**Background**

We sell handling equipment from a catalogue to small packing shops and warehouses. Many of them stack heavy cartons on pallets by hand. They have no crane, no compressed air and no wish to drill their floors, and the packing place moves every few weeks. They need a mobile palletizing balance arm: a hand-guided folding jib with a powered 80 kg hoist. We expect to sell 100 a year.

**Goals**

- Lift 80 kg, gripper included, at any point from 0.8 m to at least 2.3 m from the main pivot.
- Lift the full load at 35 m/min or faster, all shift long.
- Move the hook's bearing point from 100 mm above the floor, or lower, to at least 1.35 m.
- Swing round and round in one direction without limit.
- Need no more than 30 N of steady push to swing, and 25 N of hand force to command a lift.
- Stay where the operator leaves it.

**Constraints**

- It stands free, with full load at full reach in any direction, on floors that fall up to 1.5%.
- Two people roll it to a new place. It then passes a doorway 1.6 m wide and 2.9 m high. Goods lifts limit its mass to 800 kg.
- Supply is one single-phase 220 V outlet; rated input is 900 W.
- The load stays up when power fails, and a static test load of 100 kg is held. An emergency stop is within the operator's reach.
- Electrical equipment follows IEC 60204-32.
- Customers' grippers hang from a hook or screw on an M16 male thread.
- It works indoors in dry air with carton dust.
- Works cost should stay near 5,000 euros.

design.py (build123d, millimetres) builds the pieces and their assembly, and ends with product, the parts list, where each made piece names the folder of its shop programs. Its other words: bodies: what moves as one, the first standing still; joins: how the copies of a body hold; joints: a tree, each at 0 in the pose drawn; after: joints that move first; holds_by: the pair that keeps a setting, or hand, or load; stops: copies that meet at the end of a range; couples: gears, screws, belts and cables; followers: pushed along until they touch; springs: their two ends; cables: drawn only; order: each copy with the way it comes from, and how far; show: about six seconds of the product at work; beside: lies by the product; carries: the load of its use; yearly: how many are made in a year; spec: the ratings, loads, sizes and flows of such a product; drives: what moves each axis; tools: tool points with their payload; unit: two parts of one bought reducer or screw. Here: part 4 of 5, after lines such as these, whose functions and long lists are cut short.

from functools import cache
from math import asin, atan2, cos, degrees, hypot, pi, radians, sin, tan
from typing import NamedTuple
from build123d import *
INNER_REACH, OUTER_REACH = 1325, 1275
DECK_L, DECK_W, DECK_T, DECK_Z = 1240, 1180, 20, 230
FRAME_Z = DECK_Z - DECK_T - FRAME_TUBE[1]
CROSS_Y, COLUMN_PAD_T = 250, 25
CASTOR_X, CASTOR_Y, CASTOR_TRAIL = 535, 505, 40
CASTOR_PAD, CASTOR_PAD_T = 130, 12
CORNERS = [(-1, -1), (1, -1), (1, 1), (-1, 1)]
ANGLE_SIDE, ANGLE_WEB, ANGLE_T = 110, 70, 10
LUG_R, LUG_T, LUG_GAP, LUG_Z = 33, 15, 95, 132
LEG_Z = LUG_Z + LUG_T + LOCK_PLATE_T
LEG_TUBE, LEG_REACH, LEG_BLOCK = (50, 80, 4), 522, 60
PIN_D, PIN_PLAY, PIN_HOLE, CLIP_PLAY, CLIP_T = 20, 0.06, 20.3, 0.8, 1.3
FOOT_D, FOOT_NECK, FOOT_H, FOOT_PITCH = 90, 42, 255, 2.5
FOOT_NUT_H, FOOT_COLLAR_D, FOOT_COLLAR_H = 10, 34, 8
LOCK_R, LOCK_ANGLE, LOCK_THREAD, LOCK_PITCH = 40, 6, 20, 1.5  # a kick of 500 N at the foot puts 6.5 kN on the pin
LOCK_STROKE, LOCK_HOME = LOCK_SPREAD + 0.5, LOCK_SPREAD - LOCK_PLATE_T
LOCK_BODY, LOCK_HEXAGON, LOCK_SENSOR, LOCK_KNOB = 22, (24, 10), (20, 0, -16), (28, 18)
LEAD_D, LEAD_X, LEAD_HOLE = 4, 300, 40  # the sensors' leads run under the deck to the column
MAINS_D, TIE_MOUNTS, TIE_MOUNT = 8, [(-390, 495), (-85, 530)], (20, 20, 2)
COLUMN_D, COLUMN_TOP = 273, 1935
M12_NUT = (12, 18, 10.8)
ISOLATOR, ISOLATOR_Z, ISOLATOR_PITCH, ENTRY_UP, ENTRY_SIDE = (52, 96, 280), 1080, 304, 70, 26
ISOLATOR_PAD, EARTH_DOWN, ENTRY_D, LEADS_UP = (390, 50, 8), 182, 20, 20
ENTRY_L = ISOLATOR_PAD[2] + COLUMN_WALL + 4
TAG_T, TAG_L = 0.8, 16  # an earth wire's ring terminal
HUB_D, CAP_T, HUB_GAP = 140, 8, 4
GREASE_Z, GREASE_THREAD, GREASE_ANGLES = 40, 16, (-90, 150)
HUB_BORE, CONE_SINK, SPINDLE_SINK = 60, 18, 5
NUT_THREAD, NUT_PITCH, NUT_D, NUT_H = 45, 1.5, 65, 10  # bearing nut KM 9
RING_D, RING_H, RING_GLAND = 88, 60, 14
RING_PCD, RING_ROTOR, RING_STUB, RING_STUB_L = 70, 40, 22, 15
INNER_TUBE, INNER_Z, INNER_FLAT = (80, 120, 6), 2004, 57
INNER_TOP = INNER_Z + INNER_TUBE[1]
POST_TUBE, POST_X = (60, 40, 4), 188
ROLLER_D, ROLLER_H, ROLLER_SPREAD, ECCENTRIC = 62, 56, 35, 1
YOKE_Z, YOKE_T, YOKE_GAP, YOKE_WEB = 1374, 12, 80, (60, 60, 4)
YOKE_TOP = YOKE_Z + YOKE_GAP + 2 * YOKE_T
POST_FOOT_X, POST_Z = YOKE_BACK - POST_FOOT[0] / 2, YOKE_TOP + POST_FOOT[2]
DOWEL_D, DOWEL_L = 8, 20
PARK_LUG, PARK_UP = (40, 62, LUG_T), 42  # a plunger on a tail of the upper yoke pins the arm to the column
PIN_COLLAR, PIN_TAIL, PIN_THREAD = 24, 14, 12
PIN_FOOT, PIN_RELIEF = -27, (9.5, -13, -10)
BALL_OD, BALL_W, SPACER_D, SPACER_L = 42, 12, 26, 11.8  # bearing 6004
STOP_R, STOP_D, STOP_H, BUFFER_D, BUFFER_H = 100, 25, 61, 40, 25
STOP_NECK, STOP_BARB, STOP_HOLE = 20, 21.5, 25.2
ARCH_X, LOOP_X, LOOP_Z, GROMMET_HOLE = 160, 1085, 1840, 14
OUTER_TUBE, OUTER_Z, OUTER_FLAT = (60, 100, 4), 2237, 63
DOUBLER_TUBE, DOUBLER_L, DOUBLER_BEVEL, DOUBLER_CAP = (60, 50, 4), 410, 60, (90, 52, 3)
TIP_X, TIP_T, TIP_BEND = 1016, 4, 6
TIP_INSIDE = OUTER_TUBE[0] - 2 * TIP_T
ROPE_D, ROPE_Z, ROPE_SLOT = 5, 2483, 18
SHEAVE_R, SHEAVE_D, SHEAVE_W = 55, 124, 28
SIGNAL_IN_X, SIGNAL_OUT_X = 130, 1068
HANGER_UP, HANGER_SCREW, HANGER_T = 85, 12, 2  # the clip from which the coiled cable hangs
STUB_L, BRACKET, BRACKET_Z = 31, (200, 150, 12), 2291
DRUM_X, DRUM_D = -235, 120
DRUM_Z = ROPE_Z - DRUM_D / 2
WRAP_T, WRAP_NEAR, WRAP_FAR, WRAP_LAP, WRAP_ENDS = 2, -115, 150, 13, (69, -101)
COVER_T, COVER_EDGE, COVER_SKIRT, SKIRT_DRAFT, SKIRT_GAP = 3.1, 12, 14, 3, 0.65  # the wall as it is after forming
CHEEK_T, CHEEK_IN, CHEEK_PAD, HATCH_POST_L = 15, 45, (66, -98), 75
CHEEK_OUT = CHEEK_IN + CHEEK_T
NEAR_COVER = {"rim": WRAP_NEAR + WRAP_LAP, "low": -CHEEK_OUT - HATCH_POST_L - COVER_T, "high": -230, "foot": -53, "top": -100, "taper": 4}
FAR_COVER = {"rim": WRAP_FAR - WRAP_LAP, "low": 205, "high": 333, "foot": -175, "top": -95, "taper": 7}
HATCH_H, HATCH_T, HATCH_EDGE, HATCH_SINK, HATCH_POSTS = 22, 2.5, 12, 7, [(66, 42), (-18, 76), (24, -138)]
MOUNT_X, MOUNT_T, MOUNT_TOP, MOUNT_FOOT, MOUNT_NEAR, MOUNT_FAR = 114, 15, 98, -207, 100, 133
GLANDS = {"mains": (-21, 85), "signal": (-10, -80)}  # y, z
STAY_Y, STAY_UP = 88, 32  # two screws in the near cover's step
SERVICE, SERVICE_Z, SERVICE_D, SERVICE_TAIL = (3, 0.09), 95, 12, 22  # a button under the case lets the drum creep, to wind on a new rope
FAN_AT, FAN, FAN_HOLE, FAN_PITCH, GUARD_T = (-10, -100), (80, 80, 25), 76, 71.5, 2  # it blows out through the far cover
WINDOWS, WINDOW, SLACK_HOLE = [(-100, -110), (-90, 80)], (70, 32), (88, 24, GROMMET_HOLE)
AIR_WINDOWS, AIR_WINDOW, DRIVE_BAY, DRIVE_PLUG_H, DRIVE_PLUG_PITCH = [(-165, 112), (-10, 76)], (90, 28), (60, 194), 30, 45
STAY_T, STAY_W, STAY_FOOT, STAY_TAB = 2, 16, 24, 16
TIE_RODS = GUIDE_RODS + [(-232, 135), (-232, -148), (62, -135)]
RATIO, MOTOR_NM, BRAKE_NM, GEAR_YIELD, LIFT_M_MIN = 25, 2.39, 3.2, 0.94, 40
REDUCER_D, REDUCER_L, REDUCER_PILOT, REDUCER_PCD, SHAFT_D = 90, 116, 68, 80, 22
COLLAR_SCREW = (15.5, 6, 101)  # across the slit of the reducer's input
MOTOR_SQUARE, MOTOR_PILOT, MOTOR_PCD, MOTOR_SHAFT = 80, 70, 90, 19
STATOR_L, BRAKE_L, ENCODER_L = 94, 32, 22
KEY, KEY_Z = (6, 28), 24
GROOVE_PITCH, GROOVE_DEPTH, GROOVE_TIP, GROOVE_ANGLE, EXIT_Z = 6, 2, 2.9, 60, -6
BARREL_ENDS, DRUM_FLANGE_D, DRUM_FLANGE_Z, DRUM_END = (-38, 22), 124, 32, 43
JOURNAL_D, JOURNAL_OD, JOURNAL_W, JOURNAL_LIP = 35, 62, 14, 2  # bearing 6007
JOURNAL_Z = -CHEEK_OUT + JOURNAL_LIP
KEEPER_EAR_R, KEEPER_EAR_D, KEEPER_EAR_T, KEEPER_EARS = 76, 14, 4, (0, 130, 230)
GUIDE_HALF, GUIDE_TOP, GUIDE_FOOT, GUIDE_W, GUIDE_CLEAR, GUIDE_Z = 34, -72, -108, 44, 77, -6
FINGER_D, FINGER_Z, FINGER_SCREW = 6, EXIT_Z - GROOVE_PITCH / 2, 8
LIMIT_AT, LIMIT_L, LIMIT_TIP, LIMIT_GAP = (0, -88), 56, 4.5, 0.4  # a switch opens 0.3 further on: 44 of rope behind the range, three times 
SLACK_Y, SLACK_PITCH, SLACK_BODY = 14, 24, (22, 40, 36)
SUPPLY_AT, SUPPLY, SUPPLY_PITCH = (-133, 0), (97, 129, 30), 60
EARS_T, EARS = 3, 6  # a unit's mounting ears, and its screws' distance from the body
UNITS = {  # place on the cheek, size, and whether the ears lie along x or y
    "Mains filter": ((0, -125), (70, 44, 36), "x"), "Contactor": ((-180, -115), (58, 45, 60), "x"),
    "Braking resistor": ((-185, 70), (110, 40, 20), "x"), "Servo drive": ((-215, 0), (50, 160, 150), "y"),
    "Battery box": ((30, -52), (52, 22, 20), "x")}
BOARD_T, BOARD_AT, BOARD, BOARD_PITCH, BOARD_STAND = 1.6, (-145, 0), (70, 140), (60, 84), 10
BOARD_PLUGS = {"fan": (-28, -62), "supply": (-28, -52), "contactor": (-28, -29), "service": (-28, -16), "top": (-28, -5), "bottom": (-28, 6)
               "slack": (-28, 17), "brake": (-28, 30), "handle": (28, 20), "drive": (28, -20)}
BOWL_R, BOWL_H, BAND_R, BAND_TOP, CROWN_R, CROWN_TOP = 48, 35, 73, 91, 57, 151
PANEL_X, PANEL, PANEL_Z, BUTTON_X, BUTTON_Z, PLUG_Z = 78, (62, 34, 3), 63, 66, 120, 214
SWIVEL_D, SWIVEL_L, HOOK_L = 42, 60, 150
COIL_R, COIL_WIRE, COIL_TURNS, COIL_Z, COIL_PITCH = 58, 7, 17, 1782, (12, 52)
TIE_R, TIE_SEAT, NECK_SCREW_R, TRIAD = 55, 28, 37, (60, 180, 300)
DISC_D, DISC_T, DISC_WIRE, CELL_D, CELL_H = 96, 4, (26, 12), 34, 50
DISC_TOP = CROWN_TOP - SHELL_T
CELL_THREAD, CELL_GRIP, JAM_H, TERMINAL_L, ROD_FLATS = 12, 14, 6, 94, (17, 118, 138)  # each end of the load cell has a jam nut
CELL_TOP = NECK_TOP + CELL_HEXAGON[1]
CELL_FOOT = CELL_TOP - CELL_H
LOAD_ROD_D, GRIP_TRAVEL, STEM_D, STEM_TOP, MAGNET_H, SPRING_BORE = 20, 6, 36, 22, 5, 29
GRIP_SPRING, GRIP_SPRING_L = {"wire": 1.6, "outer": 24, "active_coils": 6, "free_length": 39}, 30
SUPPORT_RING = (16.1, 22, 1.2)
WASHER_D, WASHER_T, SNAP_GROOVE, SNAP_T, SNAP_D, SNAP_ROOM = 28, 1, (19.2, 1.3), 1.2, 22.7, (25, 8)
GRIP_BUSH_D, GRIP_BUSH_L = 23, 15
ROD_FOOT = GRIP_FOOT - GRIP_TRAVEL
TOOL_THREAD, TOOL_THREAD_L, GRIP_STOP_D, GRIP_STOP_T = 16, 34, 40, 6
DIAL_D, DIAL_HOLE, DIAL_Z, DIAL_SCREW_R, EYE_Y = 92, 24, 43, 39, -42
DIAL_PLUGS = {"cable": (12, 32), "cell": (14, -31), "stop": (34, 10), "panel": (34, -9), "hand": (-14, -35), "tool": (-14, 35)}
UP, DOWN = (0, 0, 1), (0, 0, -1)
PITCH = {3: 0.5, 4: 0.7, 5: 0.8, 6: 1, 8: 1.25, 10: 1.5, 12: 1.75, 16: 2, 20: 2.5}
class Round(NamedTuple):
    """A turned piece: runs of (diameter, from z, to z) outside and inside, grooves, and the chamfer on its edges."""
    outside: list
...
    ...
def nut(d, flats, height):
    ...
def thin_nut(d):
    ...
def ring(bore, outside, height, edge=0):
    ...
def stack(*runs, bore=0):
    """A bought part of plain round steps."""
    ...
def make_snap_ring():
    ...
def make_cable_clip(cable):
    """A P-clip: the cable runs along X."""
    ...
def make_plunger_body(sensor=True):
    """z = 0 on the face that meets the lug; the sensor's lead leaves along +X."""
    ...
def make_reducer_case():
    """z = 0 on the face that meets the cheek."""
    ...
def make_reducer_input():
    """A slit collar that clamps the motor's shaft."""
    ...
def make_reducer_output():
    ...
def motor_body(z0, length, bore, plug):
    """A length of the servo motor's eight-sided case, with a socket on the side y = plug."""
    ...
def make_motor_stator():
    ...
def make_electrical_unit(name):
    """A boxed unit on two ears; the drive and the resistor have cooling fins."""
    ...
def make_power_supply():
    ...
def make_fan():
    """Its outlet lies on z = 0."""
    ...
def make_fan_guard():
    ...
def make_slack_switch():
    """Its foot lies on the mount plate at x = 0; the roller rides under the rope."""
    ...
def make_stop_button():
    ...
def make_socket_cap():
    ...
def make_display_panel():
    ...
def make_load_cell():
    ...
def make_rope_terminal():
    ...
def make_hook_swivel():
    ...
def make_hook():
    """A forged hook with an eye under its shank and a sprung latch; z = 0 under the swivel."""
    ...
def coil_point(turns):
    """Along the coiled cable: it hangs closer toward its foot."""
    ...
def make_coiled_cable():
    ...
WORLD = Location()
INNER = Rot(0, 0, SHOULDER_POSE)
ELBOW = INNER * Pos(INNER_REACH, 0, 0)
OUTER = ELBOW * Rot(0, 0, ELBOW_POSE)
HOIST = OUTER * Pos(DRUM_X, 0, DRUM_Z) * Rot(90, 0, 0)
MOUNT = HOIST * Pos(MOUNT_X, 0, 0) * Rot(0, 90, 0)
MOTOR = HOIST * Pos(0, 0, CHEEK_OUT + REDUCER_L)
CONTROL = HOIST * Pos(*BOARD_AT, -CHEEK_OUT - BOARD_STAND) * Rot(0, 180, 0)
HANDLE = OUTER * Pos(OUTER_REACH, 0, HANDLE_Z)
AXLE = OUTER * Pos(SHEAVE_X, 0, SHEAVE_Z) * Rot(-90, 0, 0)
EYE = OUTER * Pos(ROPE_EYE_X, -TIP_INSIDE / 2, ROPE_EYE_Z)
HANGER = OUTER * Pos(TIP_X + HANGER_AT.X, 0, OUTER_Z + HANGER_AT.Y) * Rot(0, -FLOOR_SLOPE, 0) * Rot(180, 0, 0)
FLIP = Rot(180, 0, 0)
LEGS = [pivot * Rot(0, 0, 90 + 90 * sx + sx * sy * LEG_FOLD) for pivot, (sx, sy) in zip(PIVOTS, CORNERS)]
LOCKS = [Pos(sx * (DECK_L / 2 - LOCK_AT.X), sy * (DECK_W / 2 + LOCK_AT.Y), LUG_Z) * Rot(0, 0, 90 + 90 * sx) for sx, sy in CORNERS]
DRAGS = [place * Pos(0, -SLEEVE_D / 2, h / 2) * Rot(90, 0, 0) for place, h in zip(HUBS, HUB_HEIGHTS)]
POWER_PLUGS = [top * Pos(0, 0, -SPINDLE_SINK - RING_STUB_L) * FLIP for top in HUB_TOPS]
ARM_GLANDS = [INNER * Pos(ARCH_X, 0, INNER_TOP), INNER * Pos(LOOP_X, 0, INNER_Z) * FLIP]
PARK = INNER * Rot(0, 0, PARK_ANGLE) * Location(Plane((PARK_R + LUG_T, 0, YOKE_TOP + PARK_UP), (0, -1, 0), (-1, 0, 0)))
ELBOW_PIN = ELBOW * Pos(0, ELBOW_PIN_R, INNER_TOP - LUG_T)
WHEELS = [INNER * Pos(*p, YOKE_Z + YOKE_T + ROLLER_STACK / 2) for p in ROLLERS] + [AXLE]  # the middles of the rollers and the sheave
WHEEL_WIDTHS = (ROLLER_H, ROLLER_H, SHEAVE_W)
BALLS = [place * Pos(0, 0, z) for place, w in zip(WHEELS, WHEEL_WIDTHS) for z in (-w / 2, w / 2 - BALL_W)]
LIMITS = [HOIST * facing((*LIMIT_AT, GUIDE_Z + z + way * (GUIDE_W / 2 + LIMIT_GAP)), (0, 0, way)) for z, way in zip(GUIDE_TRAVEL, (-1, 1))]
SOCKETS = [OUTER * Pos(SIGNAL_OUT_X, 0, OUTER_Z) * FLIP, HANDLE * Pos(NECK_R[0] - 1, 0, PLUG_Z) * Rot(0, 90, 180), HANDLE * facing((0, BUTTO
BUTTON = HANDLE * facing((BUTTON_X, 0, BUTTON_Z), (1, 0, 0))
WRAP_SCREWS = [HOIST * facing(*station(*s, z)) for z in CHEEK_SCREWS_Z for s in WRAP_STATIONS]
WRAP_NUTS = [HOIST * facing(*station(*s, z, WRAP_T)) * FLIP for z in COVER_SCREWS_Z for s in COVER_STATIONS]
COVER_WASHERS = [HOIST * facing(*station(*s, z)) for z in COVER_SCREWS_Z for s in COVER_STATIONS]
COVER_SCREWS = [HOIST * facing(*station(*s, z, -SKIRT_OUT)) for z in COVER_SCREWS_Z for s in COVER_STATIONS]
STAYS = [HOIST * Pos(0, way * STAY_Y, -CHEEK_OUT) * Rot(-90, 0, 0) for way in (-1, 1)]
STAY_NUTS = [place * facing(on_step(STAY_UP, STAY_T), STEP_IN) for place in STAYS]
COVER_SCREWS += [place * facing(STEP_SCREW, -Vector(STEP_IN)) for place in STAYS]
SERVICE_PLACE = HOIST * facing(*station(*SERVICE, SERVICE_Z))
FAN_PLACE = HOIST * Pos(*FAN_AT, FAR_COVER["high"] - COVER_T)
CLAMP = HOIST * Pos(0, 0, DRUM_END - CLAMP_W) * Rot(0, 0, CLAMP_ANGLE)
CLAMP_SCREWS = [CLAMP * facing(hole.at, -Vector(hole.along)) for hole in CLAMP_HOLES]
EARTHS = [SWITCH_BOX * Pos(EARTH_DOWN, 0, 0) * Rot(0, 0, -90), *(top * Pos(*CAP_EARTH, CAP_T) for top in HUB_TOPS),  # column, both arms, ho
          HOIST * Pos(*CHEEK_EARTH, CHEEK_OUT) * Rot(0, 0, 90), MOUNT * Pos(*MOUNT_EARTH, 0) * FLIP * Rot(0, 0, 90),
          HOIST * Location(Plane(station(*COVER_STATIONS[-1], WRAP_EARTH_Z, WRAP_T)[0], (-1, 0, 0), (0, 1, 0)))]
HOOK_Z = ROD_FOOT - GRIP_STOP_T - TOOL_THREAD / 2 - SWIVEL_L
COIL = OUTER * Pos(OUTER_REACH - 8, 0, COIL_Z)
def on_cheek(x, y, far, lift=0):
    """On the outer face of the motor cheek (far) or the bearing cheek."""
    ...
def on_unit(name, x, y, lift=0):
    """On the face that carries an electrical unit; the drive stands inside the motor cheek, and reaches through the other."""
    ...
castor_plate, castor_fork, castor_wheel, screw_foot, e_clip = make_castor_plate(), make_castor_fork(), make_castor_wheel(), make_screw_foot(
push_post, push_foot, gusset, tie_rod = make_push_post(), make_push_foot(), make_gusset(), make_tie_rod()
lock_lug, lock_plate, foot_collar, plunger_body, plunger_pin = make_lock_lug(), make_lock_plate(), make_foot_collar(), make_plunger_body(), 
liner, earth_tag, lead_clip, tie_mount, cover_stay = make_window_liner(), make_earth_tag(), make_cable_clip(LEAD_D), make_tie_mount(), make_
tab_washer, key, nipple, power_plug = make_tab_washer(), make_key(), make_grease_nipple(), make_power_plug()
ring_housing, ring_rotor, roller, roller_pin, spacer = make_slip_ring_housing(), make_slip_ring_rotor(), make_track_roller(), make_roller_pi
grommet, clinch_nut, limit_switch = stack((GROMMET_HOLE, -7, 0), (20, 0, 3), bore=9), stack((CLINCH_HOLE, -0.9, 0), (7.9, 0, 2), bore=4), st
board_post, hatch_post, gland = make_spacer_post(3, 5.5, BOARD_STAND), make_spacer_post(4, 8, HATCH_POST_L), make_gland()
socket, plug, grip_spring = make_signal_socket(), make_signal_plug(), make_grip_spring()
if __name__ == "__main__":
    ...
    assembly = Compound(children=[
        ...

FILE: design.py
        INNER * Pos(POST_X, 0, YOKE_Z + YOKE_T) * Rot(0, -90, 0) * make_yoke_web(),  # Yoke web-1
        *[INNER * Pos(*p, POST_Z) * screw("ISO4762", 8, 25) for p in YOKE_SCREWS],  # Yoke screw
        *[INNER * Pos(*p, YOKE_TOP - DOWEL_L / 2) * turned(Round([(DOWEL_D, 0, DOWEL_L)], edge=0.8)) for p in YOKE_DOWELS],  # Yoke dowel
        PARK * Pos(0, -PARK_UP, 0) * make_park_lug(),  # Park lug-1
        PARK * make_plunger_body(sensor=False),  # Park plunger body-1
        PARK * Pos(0, 0, -LOCK_STROKE) * plunger_pin,  # Park plunger pin-1
        ELBOW * Pos(0, INNER_TUBE[0] / 2, INNER_TOP - LUG_T) * make_elbow_lug(),  # Elbow lug-1
        ELBOW_PIN * make_plunger_body(sensor=False),  # Park plunger body-2
        ELBOW_PIN * Pos(0, 0, -LOCK_STROKE) * plunger_pin,  # Park plunger pin-2
        *[place * Pos(0, 0, -ROLLER_H / 2) * roller for place in WHEELS[:2]],  # Track roller
        *[INNER * Pos(*p, YOKE_Z + YOKE_T) * Rot(0, 0, angle) * roller_pin for p, angle in zip(ROLLER_PINS, ROLLER_THROWS)],  # Roller pin
        *[INNER * Pos(*p, YOKE_Z - 2.5) * ring(13, 24, 2.5) for p in ROLLER_PINS],  # Roller washer
        *[INNER * Pos(*p, YOKE_Z - 2.5) * FLIP * nut(*M12_NUT) for p in ROLLER_PINS],  # Roller nut
        *[place * ring(PIN_D, 27, BALL_W) for place in BALLS],  # Ball bearing inner
        *[place * ring(27.1, BALL_OD, BALL_W, 0.3) for place in BALLS],  # Ball bearing outer
        *[place * Pos(0, 0, z) * spacer for place, w in zip(WHEELS, WHEEL_WIDTHS) for z in (-w / 2 - SPACER_L, w / 2)],  # Bearing spacer

        *[place * Pos(0, 0, BALL_W - ROLLER_H / 2) * make_roller_sleeve() for place in WHEELS[:2]],  # Roller sleeve
        AXLE * Pos(0, 0, BALL_W - SHEAVE_W / 2) * make_sheave_ring(),  # Sheave ring-1
        ELBOW * Pos(-STOP_R, 0, INNER_TOP) * make_stop_post(),  # Stop post-1
        ELBOW * Pos(-STOP_R, 0, INNER_TOP + STOP_H) * ring(STOP_NECK, BUFFER_D, BUFFER_H),  # Stop buffer-1
        *[place * power_plug for place in POWER_PLUGS],  # Power plug

        OUTER * Pos(SIGNAL_IN_X, 0, OUTER_Z + OUTER_TUBE[1]) * grommet,  # Grommet-1
        OUTER * Pos(OUTER_FLAT, 0, OUTER_Z + OUTER_TUBE[1] / 2) * make_outer_arm_tube(),  # Outer arm tube-1
        OUTER * Pos(OUTER_FLAT, 0, OUTER_Z - DOUBLER_TUBE[1] / 2) * make_doubler(),  # Doubler-1
        OUTER * Pos(OUTER_FLAT + DOUBLER_L, 0, OUTER_Z - DOUBLER_TUBE[1] / 2) * Rot(0, 90 + DOUBLER_BEVEL, 0) * make_doubler_cap(),  # Doubler cap-1
        OUTER * Pos(TIP_X, OUTER_TUBE[0] / 2, OUTER_Z) * Rot(90, 0, 0) * make_tip_side(),  # Tip side-1
        OUTER * Pos(TIP_X, -TIP_INSIDE / 2, OUTER_Z) * Rot(90, 0, 0) * make_tip_back(),  # Tip back-1
        OUTER * Pos(TIP_X, TIP_INSIDE / 2, OUTER_Z) * Rot(90, 0, 0) * make_tip_roof(),  # Tip roof-1
        OUTER * Pos(TIP_X, TIP_INSIDE / 2, OUTER_Z) * Rot(90, 0, 0) * make_tip_floor(),  # Tip floor-1
        OUTER * Pos(-OUTER_FLAT - STUB_L, 0, OUTER_Z + OUTER_TUBE[1] / 2) * make_hoist_stub(),  # Hoist stub-1
        MOUNT * Pos(0, BRACKET_Z - DRUM_Z, MOUNT_T) * make_hoist_bracket(),  # Hoist bracket-1
        AXLE * Pos(0, 0, -SHEAVE_W / 2) * make_sheave(),  # Sheave-1
        AXLE * Pos(0, 0, OUTER_TUBE[0] / 2) * make_sheave_pin(),  # Sheave pin-1
        AXLE * Pos(0, 0, -OUTER_TUBE[0] / 2 - CLIP_PLAY - CLIP_T) * e_clip,  # E-clip
        HANGER * make_cable_clip(COIL_WIRE),  # Cable clip-1
        HANGER * Pos(0, HANGER_SCREW, HANGER_T) * screw("ISO7380", 4, 6),  # Clip screw-9
        EYE * make_rope_eye(),  # Rope eye-1
        *[EYE * facing((x, -TIP_T, 0), (0, -1, 0)) * screw("ISO7380", 4, 16) for x in EYE_SCREWS],  # Eye screw
        *[MOUNT * Pos(*p, MOUNT_T + BRACKET[2]) * ring(10.5, 20, 2) for p in BRACKET_BOLTS],  # Hoist washer
        *[MOUNT * Pos(*p, MOUNT_T + BRACKET[2] + 2) * screw("ISO4017", 10, 30) for p in BRACKET_BOLTS],  # Hoist bolt

        HOIST * Pos(0, 0, CHEEK_IN) * make_motor_cheek(),  # Motor cheek-1
        HOIST * Pos(0, 0, -CHEEK_OUT) * make_bearing_cheek(),  # Bearing cheek-1
        *[HOIST * Pos(*p, -ROD_L / 2) * tie_rod for p in TIE_RODS],  # Tie rod
        *[on_cheek(*p, far) * screw("ISO4762", 6, 25) for far in (True, False) for p in TIE_RODS],  # Tie screw
        HOIST * Pos(0, 0, CHEEK_OUT) * make_reducer_case(),  # Reducer case-1
        HOIST * Pos(0, 0, CHEEK_OUT) * make_reducer_output(),  # Reducer output-1
        HOIST * Pos(0, 0, CHEEK_OUT) * make_reducer_input(),  # Reducer input-1
        *[HOIST * Pos(*p, CHEEK_IN) * FLIP * screw("ISO10642", 6, 25) for p in REDUCER_SCREWS],  # Frame screw
        MOTOR * make_motor_stator(),  # Motor stator-1
        MOTOR * stack((MOTOR_SHAFT, -35, 14), (44, 14, 82), (12, 82, STATOR_L + BRAKE_L + 14)),  # Motor rotor-1
        MOTOR * motor_body(STATOR_L, BRAKE_L, 12.1, 1),  # Motor brake-1
        MOTOR * motor_body(STATOR_L + BRAKE_L, ENCODER_L, 12.1, 1),  # Motor encoder-1
        *[MOTOR * Pos(*p, 8) * screw("ISO4762", 5, 20) for p in MOTOR_SCREWS],  # Small cap screw
        HOIST * Pos(KEYWAY_TO - 0.3 - KEY[0], 0, KEY_Z) * key,  # Drum key-1
        HOIST * make_drum(),  # Drum-1
        CLAMP * make_rope_clamp(),  # Rope clamp-1
        *[place * screw("ISO4762", 5, 16) for place in CLAMP_SCREWS + [HOIST * Pos(0, 0, CHEEK_OUT) * facing(COLLAR_SCREW, (0, 1, 0))]],  # Clamp screw
        HOIST * Pos(0, 0, JOURNAL_Z) * ring(JOURNAL_D, 44, JOURNAL_W, 0.5),  # Drum bearing inner-1
        HOIST * Pos(0, 0, JOURNAL_Z) * ring(44.2, JOURNAL_OD, JOURNAL_W, 0.5),  # Drum bearing outer-1
        HOIST * Pos(0, 0, GUIDE_Z - GUIDE_W / 2) * make_rope_guide(),  # Rope guide-1
        HOIST * Pos(0, GUIDE_FOOT + FINGER_SCREW, FINGER_Z) * Rot(-90, 0, 0) * make_guide_finger(),  # Guide finger-1
        HOIST * facing((0, GUIDE_FOOT, FINGER_Z), (0, -1, 0)) * screw("ISO4026", FINGER_SCREW, FINGER_SCREW),  # Finger screw-1
        HOIST * make_rope_keeper(),  # Rope keeper-1
        *[place * cover_stay for place in STAYS],  # Cover stay
        *[place * clinch_nut for place in STAY_NUTS],  # Stay nut
        *[HOIST * Pos(*p, KEEPER_EAR_T - CHEEK_IN) * screw("ISO4762", 4, 14) for p in KEEPER_SCREWS],  # Cheek screw
        *[on_cheek(STAY_SCREW_X, way * STAY_Y, False, STAY_T) * screw("ISO4762", 4, 14) for way in (-1, 1)],  # Cheek screw
        *[place * limit_switch for place in LIMITS],  # Limit switch
        *[on_cheek(*LIMIT_AT, far) * thin_nut(12) for far in (False, True)],  # Switch nut
        SERVICE_PLACE * stack((SERVICE_D, -SERVICE_TAIL, 0), (16, 0, 5), (13, 5, 26)),  # Service button-1
        SERVICE_PLACE * Pos(0, 0, -WRAP_T) * FLIP * thin_nut(SERVICE_D),  # Switch nut-3
        HOIST * Pos(*SUPPLY_AT, CHEEK_IN) * make_power_supply(),  # Power supply-1
        *[on_cheek(*p, True) * screw("ISO4762", 3, 20) for p in SUPPLY_SCREWS],  # Supply screw
        on_cheek(*UNITS["Mains filter"][0], True) * make_electrical_unit("Mains filter"),  # Mains filter-1
        on_cheek(*UNITS["Contactor"][0], True) * make_electrical_unit("Contactor"),  # Contactor-1
        on_cheek(*UNITS["Braking resistor"][0], True) * make_electrical_unit("Braking resistor"),  # Braking resistor-1
        on_unit("Servo drive", *UNITS["Servo drive"][0]) * make_electrical_unit("Servo drive"),  # Servo drive-1
        on_cheek(*UNITS["Battery box"][0], False) * make_electrical_unit("Battery box"),  # Battery box-1
        *[on_unit(name, *p, EARS_T) * screw("ISO4762", 4, 14) for name in UNITS for p in ears(name)],  # Unit screw
        *[on_cheek(*p, False) * board_post for p in BOARD_SCREWS],  # Board post
        CONTROL * make_control_board(),  # Control board-1
        *[CONTROL * Pos(*p, BOARD_T) * screw("ISO4762", 3, 6) for p in grid_of(*BOARD_PITCH)],  # Board screw
        *[on_cheek(*p, False) * hatch_post for p in HATCH_POSTS],  # Hatch post
        *[on_cheek(*p, far) * liner for far in (True, False) for p in WINDOWS],  # Window liner
        on_cheek(*SLACK_HOLE[:2], False) * grommet,  # Grommet-2
        *[place * earth_tag for place in EARTHS],  # Earth tag
        *[place * Pos(0, 0, TAG_T) * screw("ISO7380", 4, 8) for place in EARTHS[:5]],  # Earth screw
        EARTHS[5] * Pos(0, 0, -WRAP_T) * stack((4, 0, 8)),  # Earth stud-1
        EARTHS[5] * Pos(0, 0, TAG_T) * nut(4, 7, 3.2),  # Earth nut-1
        HOIST * make_hoist_wrap(),  # Hoist wrap-1
        *[place * clinch_nut for place in WRAP_NUTS],  # Wrap nut
        *[place * ring(4.3, 9, 0.8) for place in COVER_WASHERS],  # Cover washer
        *[place * screw("ISO7380", 4, 10) for place in WRAP_SCREWS + COVER_SCREWS],  # Case screw
        MOUNT * make_mount_plate(),  # Mount plate-1
        *[MOUNT * Pos(*p, MOUNT_T) * screw("ISO10642", 6, 25) for p in MOUNT_SCREWS],  # Frame screw
        MOUNT * Pos(0, DRUM_D / 2, MOUNT_T) * make_rope_bush(),  # Rope bush-1
        *[MOUNT * Pos(*p, MOUNT_T + BUSH_FLANGE_T) * screw("ISO4762", 4, 14) for p in BUSH_SCREWS],  # Unit screw
        HOIST * Pos(MOUNT_X, SLACK_Y, 0) * make_slack_switch(),  # Slack switch-1
        *[MOUNT * Pos(*p, MOUNT_T) * screw("ISO10642", 4, 25) for p in SLACK_SCREWS],  # Switch screw
        *[place * gland for place in [MOUNT * Pos(-z, y, MOUNT_T) for y, z in GLANDS.values()] + ARM_GLANDS],  # Gland
        HOIST * make_near_cover(),  # Near cover-1
        HOIST * make_far_cover(),  # Far cover-1
        FAN_PLACE * make_fan(),  # Fan-1
        FAN_PLACE * Pos(0, 0, COVER_T) * make_fan_guard(),  # Fan guard-1
        *[HOIST * Pos(*p, FAR_COVER["high"] + GUARD_T) * screw("ISO7380", 4, 35) for p in FAN_SCREWS],  # Fan screw
        *[HOIST * Pos(*p, FAR_COVER["high"] - COVER_T - FAN[2]) * FLIP * nut(4, 7, 3.2) for p in FAN_SCREWS],  # Fan nut
        HOIST * Pos(0, 0, NEAR_COVER["low"]) * make_battery_hatch(),  # Battery hatch-1
        *[HOIST * Pos(*p, NEAR_COVER["low"] - HATCH_H + HATCH_SINK) * FLIP * screw("ISO7380", 4, 25) for p in HATCH_POSTS],  # Hatch screw

        HANDLE * make_load_rod(),  # Load rod-1
        HANDLE * Pos(0, 0, DISC_TOP - DISC_T) * make_carrier_disc(),  # Carrier disc-1
        *[HANDLE * Pos(*p, DISC_TOP - DISC_T) * stack((15, -1.5, 0), (DISC_WIRE[1], 0, DISC_T + 1), bore=8) for p in DISC_WIRES],  # Wire bush
        HANDLE * Pos(0, 0, CELL_FOOT) * make_load_cell(),  # Load cell-1
        *[HANDLE * Pos(0, 0, z) * thin_nut(CELL_THREAD) for z in (DISC_TOP, CELL_FOOT - JAM_H, CELL_TOP)],  # Jam nut
        HANDLE * Pos(0, 0, CELL_TOP) * make_rope_terminal(),  # Rope terminal-1
        HANDLE * make_handle_neck(),  # Handle neck-1
        HANDLE * make_handle_crown(),  # Handle crown-1
        HANDLE * make_handle_band(),  # Handle band-1
        HANDLE * make_handle_bowl(),  # Handle bowl-1
        *[HANDLE * Pos(*p, z) * FLIP * stack((5, -8, 0), bore=4) for points, z in ((NECK_SCREWS, CROWN_TOP), (TIES, BAND_TOP)) for p in points],  # Shell insert
        *[HANDLE * Pos(*p, DISC_TOP - DISC_T) * FLIP * screw("ISO4762", 4, 14) for p in NECK_SCREWS],  # Unit screw
        *[HANDLE * Pos(*p, TIE_SEAT) * FLIP * screw("ISO4762", 4, 70) for p in TIES],  # Shell screw
        HANDLE * Pos(0, 0, DIAL_Z) * make_handle_board(),  # Handle board-1
        *[HANDLE * Pos(*p, DIAL_Z) * stack((4, -6, 0), bore=3) for p in DIAL_SCREWS],  # Board insert
        *[HANDLE * Pos(*p, DIAL_Z + BOARD_T) * screw("ISO4762", 3, 6) for p in DIAL_SCREWS],  # Board screw
        HANDLE * Pos(PANEL_X - PANEL[2], 0, PANEL_Z) * Rot(0, 90, 90) * make_display_panel(),  # Display panel-1
        BUTTON * make_stop_button(),  # Stop button-1
        *[place * socket for place in SOCKETS],  # Signal socket
        *[place * Pos(0, 0, -PANEL_WALL - 8) * thin_nut(16) for place in SOCKETS[1:] + [BUTTON]],  # Panel nut
        *[place * plug for place in SOCKETS[:2]],  # Signal plug
        SOCKETS[2] * make_socket_cap(),  # Socket cap-1
        HANDLE * Pos(0, EYE_Y, 0) * stack((10, -1.5, 0), (8, 0, 14)),  # Hand sensor-1
        HANDLE * make_grip(),  # Grip-1
        HANDLE * Pos(0, 0, STEM_TOP) * ring(SPRING_BORE, STEM_D, MAGNET_H),  # Ring magnet-1
        *[HANDLE * Pos(0, 0, z) * ring(LOAD_ROD_D + 0.1, GRIP_BUSH_D, GRIP_BUSH_L, 0.3) for z in GRIP_BUSHES],  # Grip bush
        *[HANDLE * Pos(0, 0, z) * ring(LOAD_ROD_D + 0.15, WASHER_D, WASHER_T) for z in (GRIP_SEATS[1], GRIP_SEATS[0] - WASHER_T)],  # Seat washer
        HANDLE * Pos(0, 0, GRIP_SEATS[1] - SNAP_T) * make_snap_ring(),  # Snap ring-1
        HANDLE * Pos(0, 0, GRIP_SEATS[0]) * ring(*SUPPORT_RING),  # Support ring-1
        *[HANDLE * Pos(0, 0, z) * grip_spring for z in (BOWL_H - GRIP_SPRING_L, ROD_FOOT)],  # Grip spring
        HANDLE * Pos(0, 0, ROD_FOOT) * make_grip_stop(),  # Grip stop-1
        HANDLE * Pos(0, 0, HOOK_Z + SWIVEL_L) * thin_nut(TOOL_THREAD),  # Hook nut-1
        HANDLE * Pos(0, 0, HOOK_Z + SWIVEL_L) * make_hook_swivel(),  # Hook swivel-1
        HANDLE * Pos(0, 0, HOOK_Z) * make_hook(),  # Hook-1
        COIL * make_coiled_cable(),  # Coiled cable-1
    ])


# ================================================================ the product
def at(frame, x=0, y=0, z=0):
    return [round(v, 3) for v in (frame * Pos(x, y, z)).position]


def way(frame, x=0, y=0, z=1):
    return [round(v, 6) for v in ((frame * Pos(x, y, z)).position - frame.position).normalized()]


def copies(name, first=1, last=None):
    return [f"{name}-{k}" for k in range(first, (last or first) + 1)]


def ones(*names):
    return [f"{name}-1" for name in names]


def made(material, finish, *names, **more):
    return {name: {"folder": name.lower().replace(" ", "_"), "material": material, "finish": finish, **more} for name in names}


def unit(name, finish, material, grams, **more):
    return {"bought": name, "finish": finish, "material": material, "grams": grams, **more}


def thread(male, d, start, end, pitch=None):
    return {"male": male, "d": d, "pitch": pitch or PITCH[d], "from": list(start), "to": list(end)}


def lead(d, finish, *runs):
    """A cable along runs of (body, frame, corners); every corner is bent at 3.5 diameters or more."""
    corners = [(body, Vector(at(frame, *p))) for body, frame, points in runs for p in points]
    legs = [b - a for (_, a), (_, b) in zip(corners, corners[1:])]
    through = [(*corners[0], legs[0])]
    for k, ((body, p), before, after) in enumerate(zip(corners[1:], legs, legs[1:])):
        room = min(before.length * (0.98 if k == 0 else 0.49), after.length * (0.98 if k == len(legs) - 2 else 0.49))
        reach = min(max(3.5 * d * tan(radians(before.get_angle(after)) / 2), 6), room)
        through += [(body, p - before.normalized() * reach, before), (body, p + after.normalized() * reach, after)]
    through.append((*corners[-1], legs[-1]))
    return {"d": d, "finish": finish, "through": [[body, [round(v, 2) for v in p], [round(v, 4) for v in along.normalized()]] for body, p, along in through]}


def curve(d, finish, *runs):
    """A cable that hangs or lies freely, through runs of (body, frame, [(point, direction), ...])."""
    return {"d": d, "finish": finish, "through": [[body, at(frame, *p), way(frame, *along)] for body, frame, points in runs for p, along in points]}


def in_hoist(d, finish, *corners):
    return lead(d, finish, ("outer arm", HOIST, corners))


def in_handle(d, *corners):
    return lead(d, "grey PVC", ("handle", HANDLE, corners))


def earth_wire(k, body, frame, *corners):
    """From earth point k to the terminal that feeds it."""
    return lead(3, "green PVC", (body, EARTHS[k - 1], [(TAG_L, 0, 2.4), (TAG_L + 14, 0, 2.4)]), (body, frame, corners))


def control_plug(name, rise):
    """From a plug of the control board, straight up from it."""
    x, y = BOARD_PLUGS[name]
    return [(BOARD_AT[0] - x, BOARD_AT[1] + y, -CHEEK_OUT - BOARD_STAND - BOARD_T - z) for z in (0, rise)]


def drive_plug(socket, side, rise):
    """Into one side of a socket of the servo drive, from so far above its plug."""
    (x, y), (_, _, deep), _ = UNITS["Servo drive"]
    return [(x, y + socket * DRIVE_PLUG_PITCH + side * 9, CHEEK_IN - deep - DRIVE_PLUG_H - z) for z in (rise, 0)]


def leg_lead(k):
    """From a plunger's sensor, through two clips under the frame and up the column to the isolator."""
    (sx, sy), x, z = CORNERS[k - 1], LEAD_X - HANGER_SCREW, FRAME_Z - HANGER_T - LEAD_D / 2
    top, apart = ISOLATOR_Z + LEADS_UP - 3 * sx, 3
    return lead(LEAD_D, "grey PVC", ("platform", LOCKS[k - 1], [LOCK_SENSOR]), ("platform", WORLD, [
        (sx * (DECK_L / 2 - ANGLE_SIDE - 20), sy * (DECK_W / 2 + LOCK_AT.Y), LUG_Z + LOCK_SENSOR[2]), (sx * (CASTOR_X - CASTOR_PAD), sy * (DECK_W / 2 + 5), z), (sx * x, sy * (DECK_W / 2 + 5), z),
        (sx * x, sy * (CROSS_Y - 50), z), (sx * apart, sy * apart, z - 6), (sx * apart, sy * apart, top),
        (COLUMN_D / 2 + ISOLATOR_PAD[2] - ENTRY_L, sy * apart, top)]))


def handle_plug(name, rise):
    return [(*DIAL_PLUGS[name], DIAL_Z + BOARD_T + z) for z in (0, rise)]


def wound(first, last):
    """Points of the rope in the drum's groove, by quarter turns before the place where it leaves."""
    return [((*polar((DRUM_ROOT + ROPE_D) / 2, 90 + 90 * k), min(EXIT_Z + k * GROOVE_PITCH / 4, DRUM_FLANGE_Z - ROPE_D)), (*polar(1, 90 * k), 0)) for k in range(first, last - 1, -1)]


def put(names, frame=WORLD, along=UP, travel=100, **more):
    return {"put": [names] if isinstance(names, str) else names, "from": way(frame, *along), "travel": travel, **more}


def first(*names):
    return {"put": list(names)}


def group(name, *steps):
    return {"group": name, "steps": list(steps)}


def welds(piece, *others):
    return [[piece, other, "weld"] for other in others]


def ball_bearing(k):
    return [f"Ball bearing inner-{k}", f"Ball bearing outer-{k}"]


def taper_bearing(k):
    return [f"Bearing cone-{k}", f"Bearing cup-{k}"]


def hub_copies(k):
    """What turns with hub k."""
    return [*copies("Cap screw", 4 * k - 3, 4 * k), *copies("Flush screw", 3 * k - 2, 3 * k), f"Earth tag-{k + 1}", f"Earth screw-{k + 1}",
            *(f"{name}-{k}" for name in ("Hub seal", "Grease nipple", "Drag pad", "Drag spring", "Drag screw", "Hub cap", "Slip ring housing"))]


def earth_steps(k, fastener=None):
    return [put(name, EARTHS[k - 1], travel=15) for name in (f"Earth tag-{k}", fastener or f"Earth screw-{k}")]


def spindle_steps(k, name, frame):
    """Keys a spindle into its socket, and nuts it from below."""
    return [group(f"spindle {k}", first(name), put(f"Spindle key-{k}", frame, (1, 0, 0), 30)), put(f"@spindle {k}", travel=140),
            *(put(under, along=DOWN) for under in (f"Tab washer-{2 * k - 1}", f"Locknut-{2 * k - 1}", f"Spindle bush-{k}"))]


def pivot_steps(k, arm, *stacked):
    """Lowers an arm on its spindle, where all inner rings slip on, and closes the hub."""
    return [put(f"@{arm}", travel=260), *(put(names, travel=220) for names in stacked), put(f"Tab washer-{2 * k}"), put(f"Locknut-{2 * k}"),
            *(put(f"{name}-{k}", DRAGS[k - 1]) for name in ("Drag pad", "Drag spring", "Drag screw")),
            group(f"cap {k}", first(f"Hub cap-{k}"), put([f"Slip ring housing-{k}", f"Slip ring rotor-{k}"]), put(copies("Flush screw", 3 * k - 2, 3 * k), along=DOWN),
                  put(f"Power plug-{k}", along=DOWN, travel=20)),
            put(f"@cap {k}"), put(copies("Cap screw", 4 * k - 3, 4 * k)), *earth_steps(k + 1)]


def wheel_steps(k, name, sleeve, along):
    """Presses the bearings into a roller or the sheave, and slides it between its plates."""
    place = WHEELS[k - 1]
    return [group(f"wheel {k}", first(name), put(ball_bearing(2 * k - 1), place, DOWN), put(sleeve, place), put(ball_bearing(2 * k), place)),
            put(f"@wheel {k}", place, along, 160), put(copies("Bearing spacer", 2 * k - 1, 2 * k), place, along, 160)]


def leg_steps(k):
    leg, out = LEGS[k - 1], (0, CORNERS[k - 1][1], 0)
    return [group(f"leg {k}", first(f"Leg tube-{k}"), put(f"Leg barrel-{k}", leg, (-1, 0, 0)), put(f"Lock plate-{k}", along=DOWN), put(f"Leg block-{k}", leg, (1, 0, 0)), put(f"Foot collar-{k}"),
                  group(f"foot {k}", first(f"Screw foot-{k}"), put(f"Foot nut-{k}", travel=130)), put(f"@foot {k}", along=DOWN, travel=120)),
            put(f"@leg {k}", along=out, travel=120), put(f"Leg pin-{k}", travel=150), put(f"E-clip-{k}", along=(-1, 0, 0), travel=40),
            put([f"Plunger body-{k}", f"Plunger pin-{k}"], along=DOWN, travel=40)]


YELLOW, STEEL, S235, S355, ALLOY = "#fbb900 paint", "steel", "mild steel S235", "structural steel S355", "aluminium 6061-T6"
NAVY, BLACK, CABLE = "#232a66 plastic", "black plastic", "black rubber"
CASTOR = "swivel castor 125 x 40, polyurethane on iron, 350 kg, with a pedal that locks wheel and swivel"
SLIP_RING = "slip ring, 3 ways, 250 V 10 A, with a male M12 S-coded inlet on its rotor, and terminals and two glands (one blanked) in its housing"
PLUNGER = "indexing plunger M20 x 1.5, hardened 12 mm pin, sprung, with 24 V position sensor"
PARK_PLUNGER = "indexing plunger M20 x 1.5, hardened 12 mm pin, sprung, with rest position"
PLUNGER_THREAD = [thread(True, LOCK_THREAD, (0, 0, 0), (0, 0, LUG_T - 0.5), LOCK_PITCH)]
REDUCER = "planetary reducer 90, two stages, 25:1, 120 N m"
SERVO = f"servo motor 80, 220 V 750 W 3000 rpm, with 24 V spring brake of {BRAKE_NM} N m and multi-turn encoder"
ISOLATOR_NAME = "enclosed isolator 250 V with 10 A, 30 mA residual-current circuit breaker, 24 V interlock relay with its supply, and earth terminal"
HOOK = "swivel hook with latch and thrust bearing, 250 kg"
FOUR = range(1, 5)
SIGNAL_D = 7
FOOT_TURNS = 360 * (LEG_Z - FOOT_NUT_H - FOOT_NECK) / FOOT_PITCH
RING_TOP = CAP_T + RING_H + RING_GLAND
RING_INLET = -CAP_T - SPINDLE_SINK - RING_STUB_L
INNER_MID, OUTER_MID = INNER_Z + INNER_TUBE[1] / 2, OUTER_Z + OUTER_TUBE[1] / 2
LOOP_R = (INNER_REACH - LOOP_X) / 2
GLAND_X = MOUNT_X + MOUNT_T + 25

LIE, TIED = MAINS_D / 2 + 0.5, DECK_Z + TIE_MOUNT[2] + MAINS_D / 2 + 1
COIL_TOP = coil_point(COIL_TURNS)[2]

product = {
    "name": "Mobile palletizing balance arm",
    "yearly": 100,
    "pieces": {
        **made(S235, YELLOW, "Deck", "End tube", "Long tube", "Column pad", "Castor pad", "Hinge angle", "Hinge lug", "Push foot", "Push post", "Push bar", "Push rail",
               "Column flange", "Column tube", "Gusset", "Top plate", "Isolator pad", "Brace", "Upper yoke", "Lower yoke", "Doubler cap", "Tip side", "Tip back", "Tip roof", "Tip floor", "Hub cap"),
        **made(S235, YELLOW, "Leg block", threads=[thread(False, 20, (LEG_BLOCK / 2, 0, -LEG_TUBE[1] / 2), (LEG_BLOCK / 2, 0, 0))]),
        **made(S355, YELLOW, "Leg barrel", "Leg tube", "Roller post", "Stop post", "Shoulder hub", "Elbow hub", "Inner arm tube", "Elbow block", "Outer arm tube", "Doubler", "Hoist stub", "Hoist bracket"),
        **made("steel C45", YELLOW, "Spindle socket"),
        **made("alloy steel 42CrMo4", YELLOW, "Leg pin"),
        **made("steel C45", "zinc steel", "Sheave pin", "Bearing spacer", "Roller sleeve", "Sheave ring", "Drum", "Grip stop"),
        **made("steel C45", "blackened steel", "Guide finger"),
        **made("alloy steel 42CrMo4", STEEL, "Shoulder spindle", "Elbow spindle", "Track roller", "Load rod"),
        **made("alloy steel 42CrMo4", STEEL, "Roller pin", threads=[thread(True, PIN_THREAD, (0, 0, PIN_FOOT), (0, 0, PIN_RELIEF[1]))]),
        **made(S355, STEEL, "Track ring"),
        **made("stainless steel 304", "stainless steel", "Tie rod"),
        **made("phosphor bronze", "bronze", "Drag pad"),
        **made("spring steel", STEEL, "Grip spring"),
        **made("acetal (POM)", "white plastic", "Sheave"),
        **made("acetal (POM)", BLACK, "Rope bush"),
        **made("steel C45", "blackened steel", "Rope eye"),
        **made(ALLOY, "aluminium", "Motor cheek", "Bearing cheek", "Carrier disc"),
        **made(ALLOY, "black paint", "Mount plate"),
        **made(S235, "zinc steel", "Rope clamp"),
        **made("brass C360", "brass", "Rope guide"),
        **made("aluminium 5052-H32", "#1b1d33 paint", "Hoist wrap"),
        **made("ABS V0", NAVY, "Near cover", "Far cover"),
        **made("PA12", BLACK, "Battery hatch", "Handle neck", "Handle band"),
        **made("ABS", BLACK, "Grip"),
        **made("PA12", "#fbb900 plastic", "Handle crown", "Handle bowl"),
        **made("FR4", "green", "Control board", "Handle board"),
        **made(S235, YELLOW, "Lock lug", "Column head", "Hand cover", "Yoke web"),
        **made("steel C45", "zinc steel", "Foot collar"),
        **made("steel C45", STEEL, "Shoulder sleeve", "Elbow sleeve"),
        **made("aluminium 5052-H32", "aluminium", "Cover stay"),
        **made("PA12", BLACK, "Rope keeper"),
        **made(S355, YELLOW, "Lock plate"),
        **made(S235, YELLOW, "Post foot", "Park lug", "Elbow lug"),
        **{name: {"bought": standard, "finish": "zinc steel"} for name, standard in {
            "Castor bolt": "ISO4017 M10x16", "Push bolt": "ISO4017 M8x25", "Hoist bolt": "ISO4017 M10x30", "Hoist washer": "ISO7089 M10", "E-clip": "DIN6799 12",
            "Foot nut": "ISO4035 M20", "Roller nut": "ISO4032 M12", "Roller washer": "ISO7089 M12", "Hook nut": "ISO4035 M16", "Switch nut": "ISO4035 M12x1",
            "Panel nut": "ISO4035 M16x1.5", "Socket screw": "ISO10642 M10x30", "Cap screw": "ISO10642 M6x16", "Frame screw": "ISO10642 M6x25", "Flush screw": "ISO10642 M4x20",
            "Drag screw": "ISO4026 M20x20", "Isolator screw": "ISO4762 M6x10", "Tie screw": "ISO4762 M6x25", "Small cap screw": "ISO4762 M5x20", "Clamp screw": "ISO4762 M5x16",
            "Unit screw": "ISO4762 M4x14", "Shell screw": "ISO4762 M4x70", "Supply screw": "ISO4762 M3x20", "Board screw": "ISO4762 M3x6", "Case screw": "ISO7380 M4x10",
            "Hatch screw": "ISO7380 M4x25", "Eye screw": "ISO7380 M4x16", "Wrap nut": "CLINCH M4",
            "Stay nut": "CLINCH M4", "Cheek screw": "ISO4762 M4x14", "Cover screw": "ISO7380 M5x10", "Finger screw": "ISO4026 M8x8", "Fan screw": "ISO7380 M4x35", "Fan nut": "ISO4032 M4", "Jam nut": "ISO4035 M12",
            "Clip screw": "ISO7380 M4x6", "Switch screw": "ISO10642 M4x25", "Earth screw": "ISO7380 M4x8", "Earth stud": "STUD M4x8", "Earth nut": "ISO4032 M4",
            "Yoke screw": "ISO4762 M8x25", "Blanking nut": "ISO4032 M12", "Level screw": "ISO7380 M4x10"}.items()},
        "Cover washer": {"bought": "NYLON M4"},
        "Column bolt": {"bought": "ISO4762 M20x70", "finish": "blackened steel"}, "Column washer": {"bought": "ISO7089 M20", "finish": "blackened steel"},
        "Blanking screw": {"bought": "ISO4762 M12x30", "finish": "blackened steel"}, "Yoke dowel": {"bought": "ISO2338 8x20"},
        "Shell insert": {"bought": "INSERT M4x8"}, "Board insert": {"bought": "INSERT M3x6"}, "Gland": {"bought": "GLAND M16", "finish": BLACK},
        "Ball bearing inner": {"bought": "BEARING 6004"}, "Ball bearing outer": {"bought": "BEARING 6004"},
        "Bearing cone": unit("taper roller bearing 30210", STEEL, STEEL, 350), "Bearing cup": unit("taper roller bearing 30210", STEEL, STEEL, 190),
        "Drum bearing inner": unit("ball bearing 6007-2RS", STEEL, STEEL, 55), "Drum bearing outer": unit("ball bearing 6007-2RS", STEEL, STEEL, 100),
        "Drag spring": unit("12 disc springs DIN 2093 A 16 x 8.2 x 0.9", STEEL, "spring steel", 13),
        "Plunger body": unit(PLUNGER, "blackened steel", STEEL, 80, threads=PLUNGER_THREAD), "Plunger pin": unit(PLUNGER, BLACK, STEEL, 50),
        "Park plunger body": unit(PARK_PLUNGER, "blackened steel", STEEL, 75, threads=PLUNGER_THREAD), "Park plunger pin": unit(PARK_PLUNGER, BLACK, STEEL, 50),
        "Lead clip": unit("P-clip for 4 mm cable", BLACK, "PA6", 1), "Tie mount": unit("self-adhesive cable tie mount 20 x 20, with tie", "white plastic", "PA6", 1),
        "Tab washer": unit("tab washer MB 9, DIN 5406", STEEL, STEEL, 15), "Spindle key": unit("parallel key DIN 6885 A 6 x 6 x 28", STEEL, STEEL, 8),
        "Grease nipple": unit("button-head grease nipple DIN 3404 M16 x 1.5", "zinc steel", STEEL, 35, threads=[thread(True, GREASE_THREAD, (0, 0, 0), (0, 0, -7), 1.5)]),
        "Power plug": unit("M12 S-coded female plug, 2 ways and earth, 630 V 12 A", BLACK, "PA6", 20, threads=[thread(False, 12, (0, 0, 3.5), (0, 0, 12), 1)]),
        "Fan": unit("fan 80 x 80 x 25, 24 V 2 W, 55 m3/h", BLACK, "PBT-GF30", 85), "Fan guard": unit("wire finger guard for an 80 mm fan", "chrome", STEEL, 15),
        "Service button": unit("push button M12 with boot, 24 V 2 A, momentary, normally open", BLACK, "PA6", 12, threads=[thread(True, SERVICE_D, (0, 0, 0), (0, 0, -SERVICE_TAIL), 1)]),
        "Grip bush": unit("PTFE-lined plain bush 20 x 23 x 15", "tin", STEEL, 11), "Seat washer": unit("shim ring DIN 988 20 x 28 x 1", STEEL, STEEL, 2),
        "Snap ring": unit("snap ring for a 20 mm shaft, 19.2 x 1.2", STEEL, "spring steel", 1, flexible=True), "Support ring": unit("support ring DIN 988 S 16 x 22 x 1.2", STEEL, "spring steel", 2),
        "Cable clip": unit("P-clip for 7 mm cable", BLACK, "PA6", 1), "Earth tag": unit("toothed ring terminal M4, 1.5 mm2", "tin", "copper", 1),
        "Window liner": unit("rubber edge strip for 15 mm plate", CABLE, "rubber EPDM", 6), "Spindle bush": unit("cable bush 17 x 20", CABLE, "rubber EPDM", 4),
        "Hub seal": unit("shaft seal 65 x 95 x 10", CABLE, "rubber NBR", 50),
        "Locknut": unit("bearing nut KM 9, M45 x 1.5", STEEL, STEEL, 120, threads=[thread(False, NUT_THREAD, (0, 0, 0), (0, 0, NUT_H), NUT_PITCH)]),
        "Slip ring housing": unit(SLIP_RING, "#3a3230 paint", "aluminium", 520, threads=[thread(False, 4, (*p, 0), (*p, 12)) for p in RING_SCREWS]),
        "Slip ring rotor": unit(SLIP_RING, "brass", "brass", 160, threads=[thread(True, 12, (0, 0, RING_INLET - 12), (0, 0, RING_INLET - 3), 1)]),
        "Castor plate": unit(CASTOR, "zinc steel", STEEL, 700), "Castor fork": unit(CASTOR, "zinc steel", STEEL, 1050), "Castor wheel": unit(CASTOR, "#d8cb72 plastic", "polyurethane", 1300),
        "Screw foot": unit("levelling foot M20, 255 high, pad 90", "chrome", STEEL, 1100, threads=[thread(True, 20, (0, 0, FOOT_H), (0, 0, FOOT_NECK))]),
        "Isolator": unit(ISOLATOR_NAME, YELLOW, "aluminium", 1300), "Isolator knob": unit(ISOLATOR_NAME, "red plastic", "PA6", 25),
        "Spirit level": unit("screw-on spirit level with adjustable vial, 1 mm/m a division", "aluminium", "aluminium", 45),
        "Mains plug": unit("mains plug 250 V 10 A, earthed, GB 1002", BLACK, "PVC", 45),
        "Stop buffer": unit("buffer ring 20 x 40 x 25, polyurethane rubber, 90 Shore A", "#e6e0d2 plastic", "polyurethane rubber", 28),
        "Grommet": unit("grommet 9 x 14", CABLE, "rubber EPDM", 2), "Wire bush": unit("cable bush 8 x 12", CABLE, "rubber EPDM", 1),
        "Reducer case": unit(REDUCER, "blackened steel", STEEL, 2700, threads=[thread(False, 6, (*p, 0), (*p, 14)) for p in REDUCER_SCREWS] + [
            thread(False, 5, (*p, REDUCER_L), (*p, REDUCER_L - 14)) for p in MOTOR_SCREWS]),
        "Reducer output": unit(REDUCER, STEEL, STEEL, 1400),
        "Reducer input": unit(REDUCER, STEEL, STEEL, 280, threads=[thread(False, 5, (COLLAR_SCREW[0], -0.75, COLLAR_SCREW[2]), (COLLAR_SCREW[0], -12, COLLAR_SCREW[2]))]),
        "Motor stator": unit(SERVO, "black paint", "aluminium", 1650), "Motor rotor": unit(SERVO, STEEL, STEEL, 750),
        "Motor brake": unit(SERVO, "black paint", STEEL, 700), "Motor encoder": unit(SERVO, "red plastic", "PA6", 150),
        "Drum key": unit("parallel key DIN 6885 A 6 x 6 x 28", STEEL, STEEL, 8),
        "Limit switch": unit("plunger limit switch M12, 24 V 2 A, forced open after 0.3 mm, 4 mm overtravel", "chrome", "brass", 30, threads=[thread(True, 12, (0, 0, LIMIT_TIP), (0, 0, LIMIT_L), 1)]),
        "Slack switch": unit("roller lever switch 24 V 1 A", BLACK, "PA6", 60, threads=[thread(False, 4, (0, y - SLACK_Y, 0), (-12, y - SLACK_Y, 0)) for _, y in SLACK_SCREWS]),
        "Power supply": unit("power supply 220 V to 24 V 100 W, fused", "aluminium", "aluminium", 340, threads=[
            thread(False, 3, (0, s * SUPPLY_PITCH / 2, 0), (0, s * SUPPLY_PITCH / 2, -7)) for s in (-1, 1)]),
        "Mains filter": unit("mains filter 250 V 10 A with earth stud", "tin", STEEL, 190),
        "Contactor": unit("contactor 250 V 9 A, coil 24 V 3 W, with mirror contact", "grey plastic", "PA6", 230),
        "Braking resistor": unit("braking resistor 50 ohm 100 W with thermal cut-out", "aluminium", "aluminium", 190),
        "Servo drive": unit("servo drive 220 V 750 W, 5 A, 15 A peak, RS-485, with safe torque off, two overtravel inputs and brake output", "dark grey plastic", "aluminium", 1200),
        "Battery box": unit("encoder battery box 3.6 V, primary cell, with protection diode", BLACK, "ABS", 35),
        "Board post": unit("hexagon spacer M3 x 10, male and female", "brass", "brass", 2, threads=[thread(True, 3, (0, 0, 0), (0, 0, -6)), thread(False, 3, (0, 0, BOARD_STAND), (0, 0, 3))]),
        "Hatch post": unit("hexagon spacer M4 x 75, male and female", "brass", "brass", 32, threads=[thread(True, 4, (0, 0, 0), (0, 0, -6)), thread(False, 4, (0, 0, HATCH_POST_L), (0, 0, HATCH_POST_L - 9))]),
        "Load cell": unit("tension load cell 200 kg, M12, 5 V bridge", "stainless steel", "stainless steel", 220, threads=[
            thread(False, CELL_THREAD, (0, 0, 0), (0, 0, 17)), thread(False, CELL_THREAD, (0, 0, CELL_H), (0, 0, CELL_H - 17))]),
        "Rope terminal": unit("swaged M12 stud on 5 mm rotation-resistant wire rope", "stainless steel", "stainless steel", 100, threads=[thread(True, CELL_THREAD, (0, 0, JAM_H + 3), (0, 0, -CELL_GRIP))]),
        "Display panel": unit("OLED display with four keys, 5 V", "dark grey plastic", "PC", 20),
        "Stop button": unit("emergency stop button 16 mm, 24 V 3 A, latching, two normally closed contacts", "red plastic", "PA6", 25, threads=[thread(True, 16, (0, 0, 0), (0, 0, -32), 1.5)]),
        "Signal socket": unit("M12 panel socket, 8 ways, 30 V 2 A", "dark grey paint", "brass", 20, threads=[thread(True, 16, (0, 0, 0), (0, 0, -SOCKET_TAIL), 1.5), thread(True, 12, (0, 0, 12), (0, 0, 3), 1)]),
        "Signal plug": unit("M12 angled plug, 8 ways, 30 V 2 A", "chrome", "brass", 20, threads=[thread(False, 12, (0, 0, 3.5), (0, 0, 12), 1)]),
        "Socket cap": unit("M12 dust cap", BLACK, "PA6", 2, threads=[thread(False, 12, (0, 0, 3.5), (0, 0, 12), 1)]),
        "Hand sensor": unit("infrared proximity sensor 8 mm, 5 V", BLACK, "PC", 3),
        "Ring magnet": unit("ring magnet 36 x 29 x 5", "nickel", STEEL, 13),
        "Hook swivel": unit(HOOK, "#f4701e paint", STEEL, 420, threads=[thread(False, 16, (0, 0, 0), (0, 0, -24))]), "Hook": unit(HOOK, "#d8302a paint", STEEL, 600),
        "Coiled cable": unit("coiled cable, 8 x 0.34 mm2, polyurethane", CABLE, "rubber", 380),
    },
    "bodies": {
        "platform": ones("Deck"),
        **{f"castor {k}": [f"Castor fork-{k}"] for k in FOUR},
        **{f"wheel {k}": [f"Castor wheel-{k}"] for k in FOUR},
        **{f"leg {k}": [f"Leg barrel-{k}", f"Lock plate-{k}", f"Leg tube-{k}", f"Leg block-{k}", f"Foot collar-{k}"] for k in FOUR},
        **{f"{body} {k}": [f"{name}-{k}"] for body, name in (("lock", "Plunger pin"), ("foot", "Screw foot"), ("foot nut", "Foot nut")) for k in FOUR},
        "inner arm": [*ones("Shoulder hub", "Inner arm tube", "Elbow block", "Roller post", "Post foot", "Brace", "Upper yoke", "Lower yoke", "Yoke web", "Park lug", "Park plunger body",
                            "Stop post", "Stop buffer", "Elbow spindle", "Elbow sleeve", "Elbow lug"), "Park plunger body-2", *hub_copies(1), "Spindle key-2", "Slip ring rotor-2", "Power plug-2", "Spindle bush-2",
                      *(c for name in ("Roller pin", "Roller sleeve", "Roller washer", "Roller nut", "Yoke dowel", "Bearing cup") for c in copies(name, 1, 2)),
                      *(c for name in ("Ball bearing inner", "Bearing spacer", "Yoke screw") for c in copies(name, 1, 4)),
                      *(c for name in ("Bearing cone", "Locknut", "Tab washer", "Gland") for c in copies(name, 3, 4))],
        "park": ones("Park plunger pin"),
        "elbow pin": ["Park plunger pin-2"],
        **{f"roller {k}": [f"Track roller-{k}", *copies("Ball bearing outer", 2 * k - 1, 2 * k)] for k in (1, 2)},
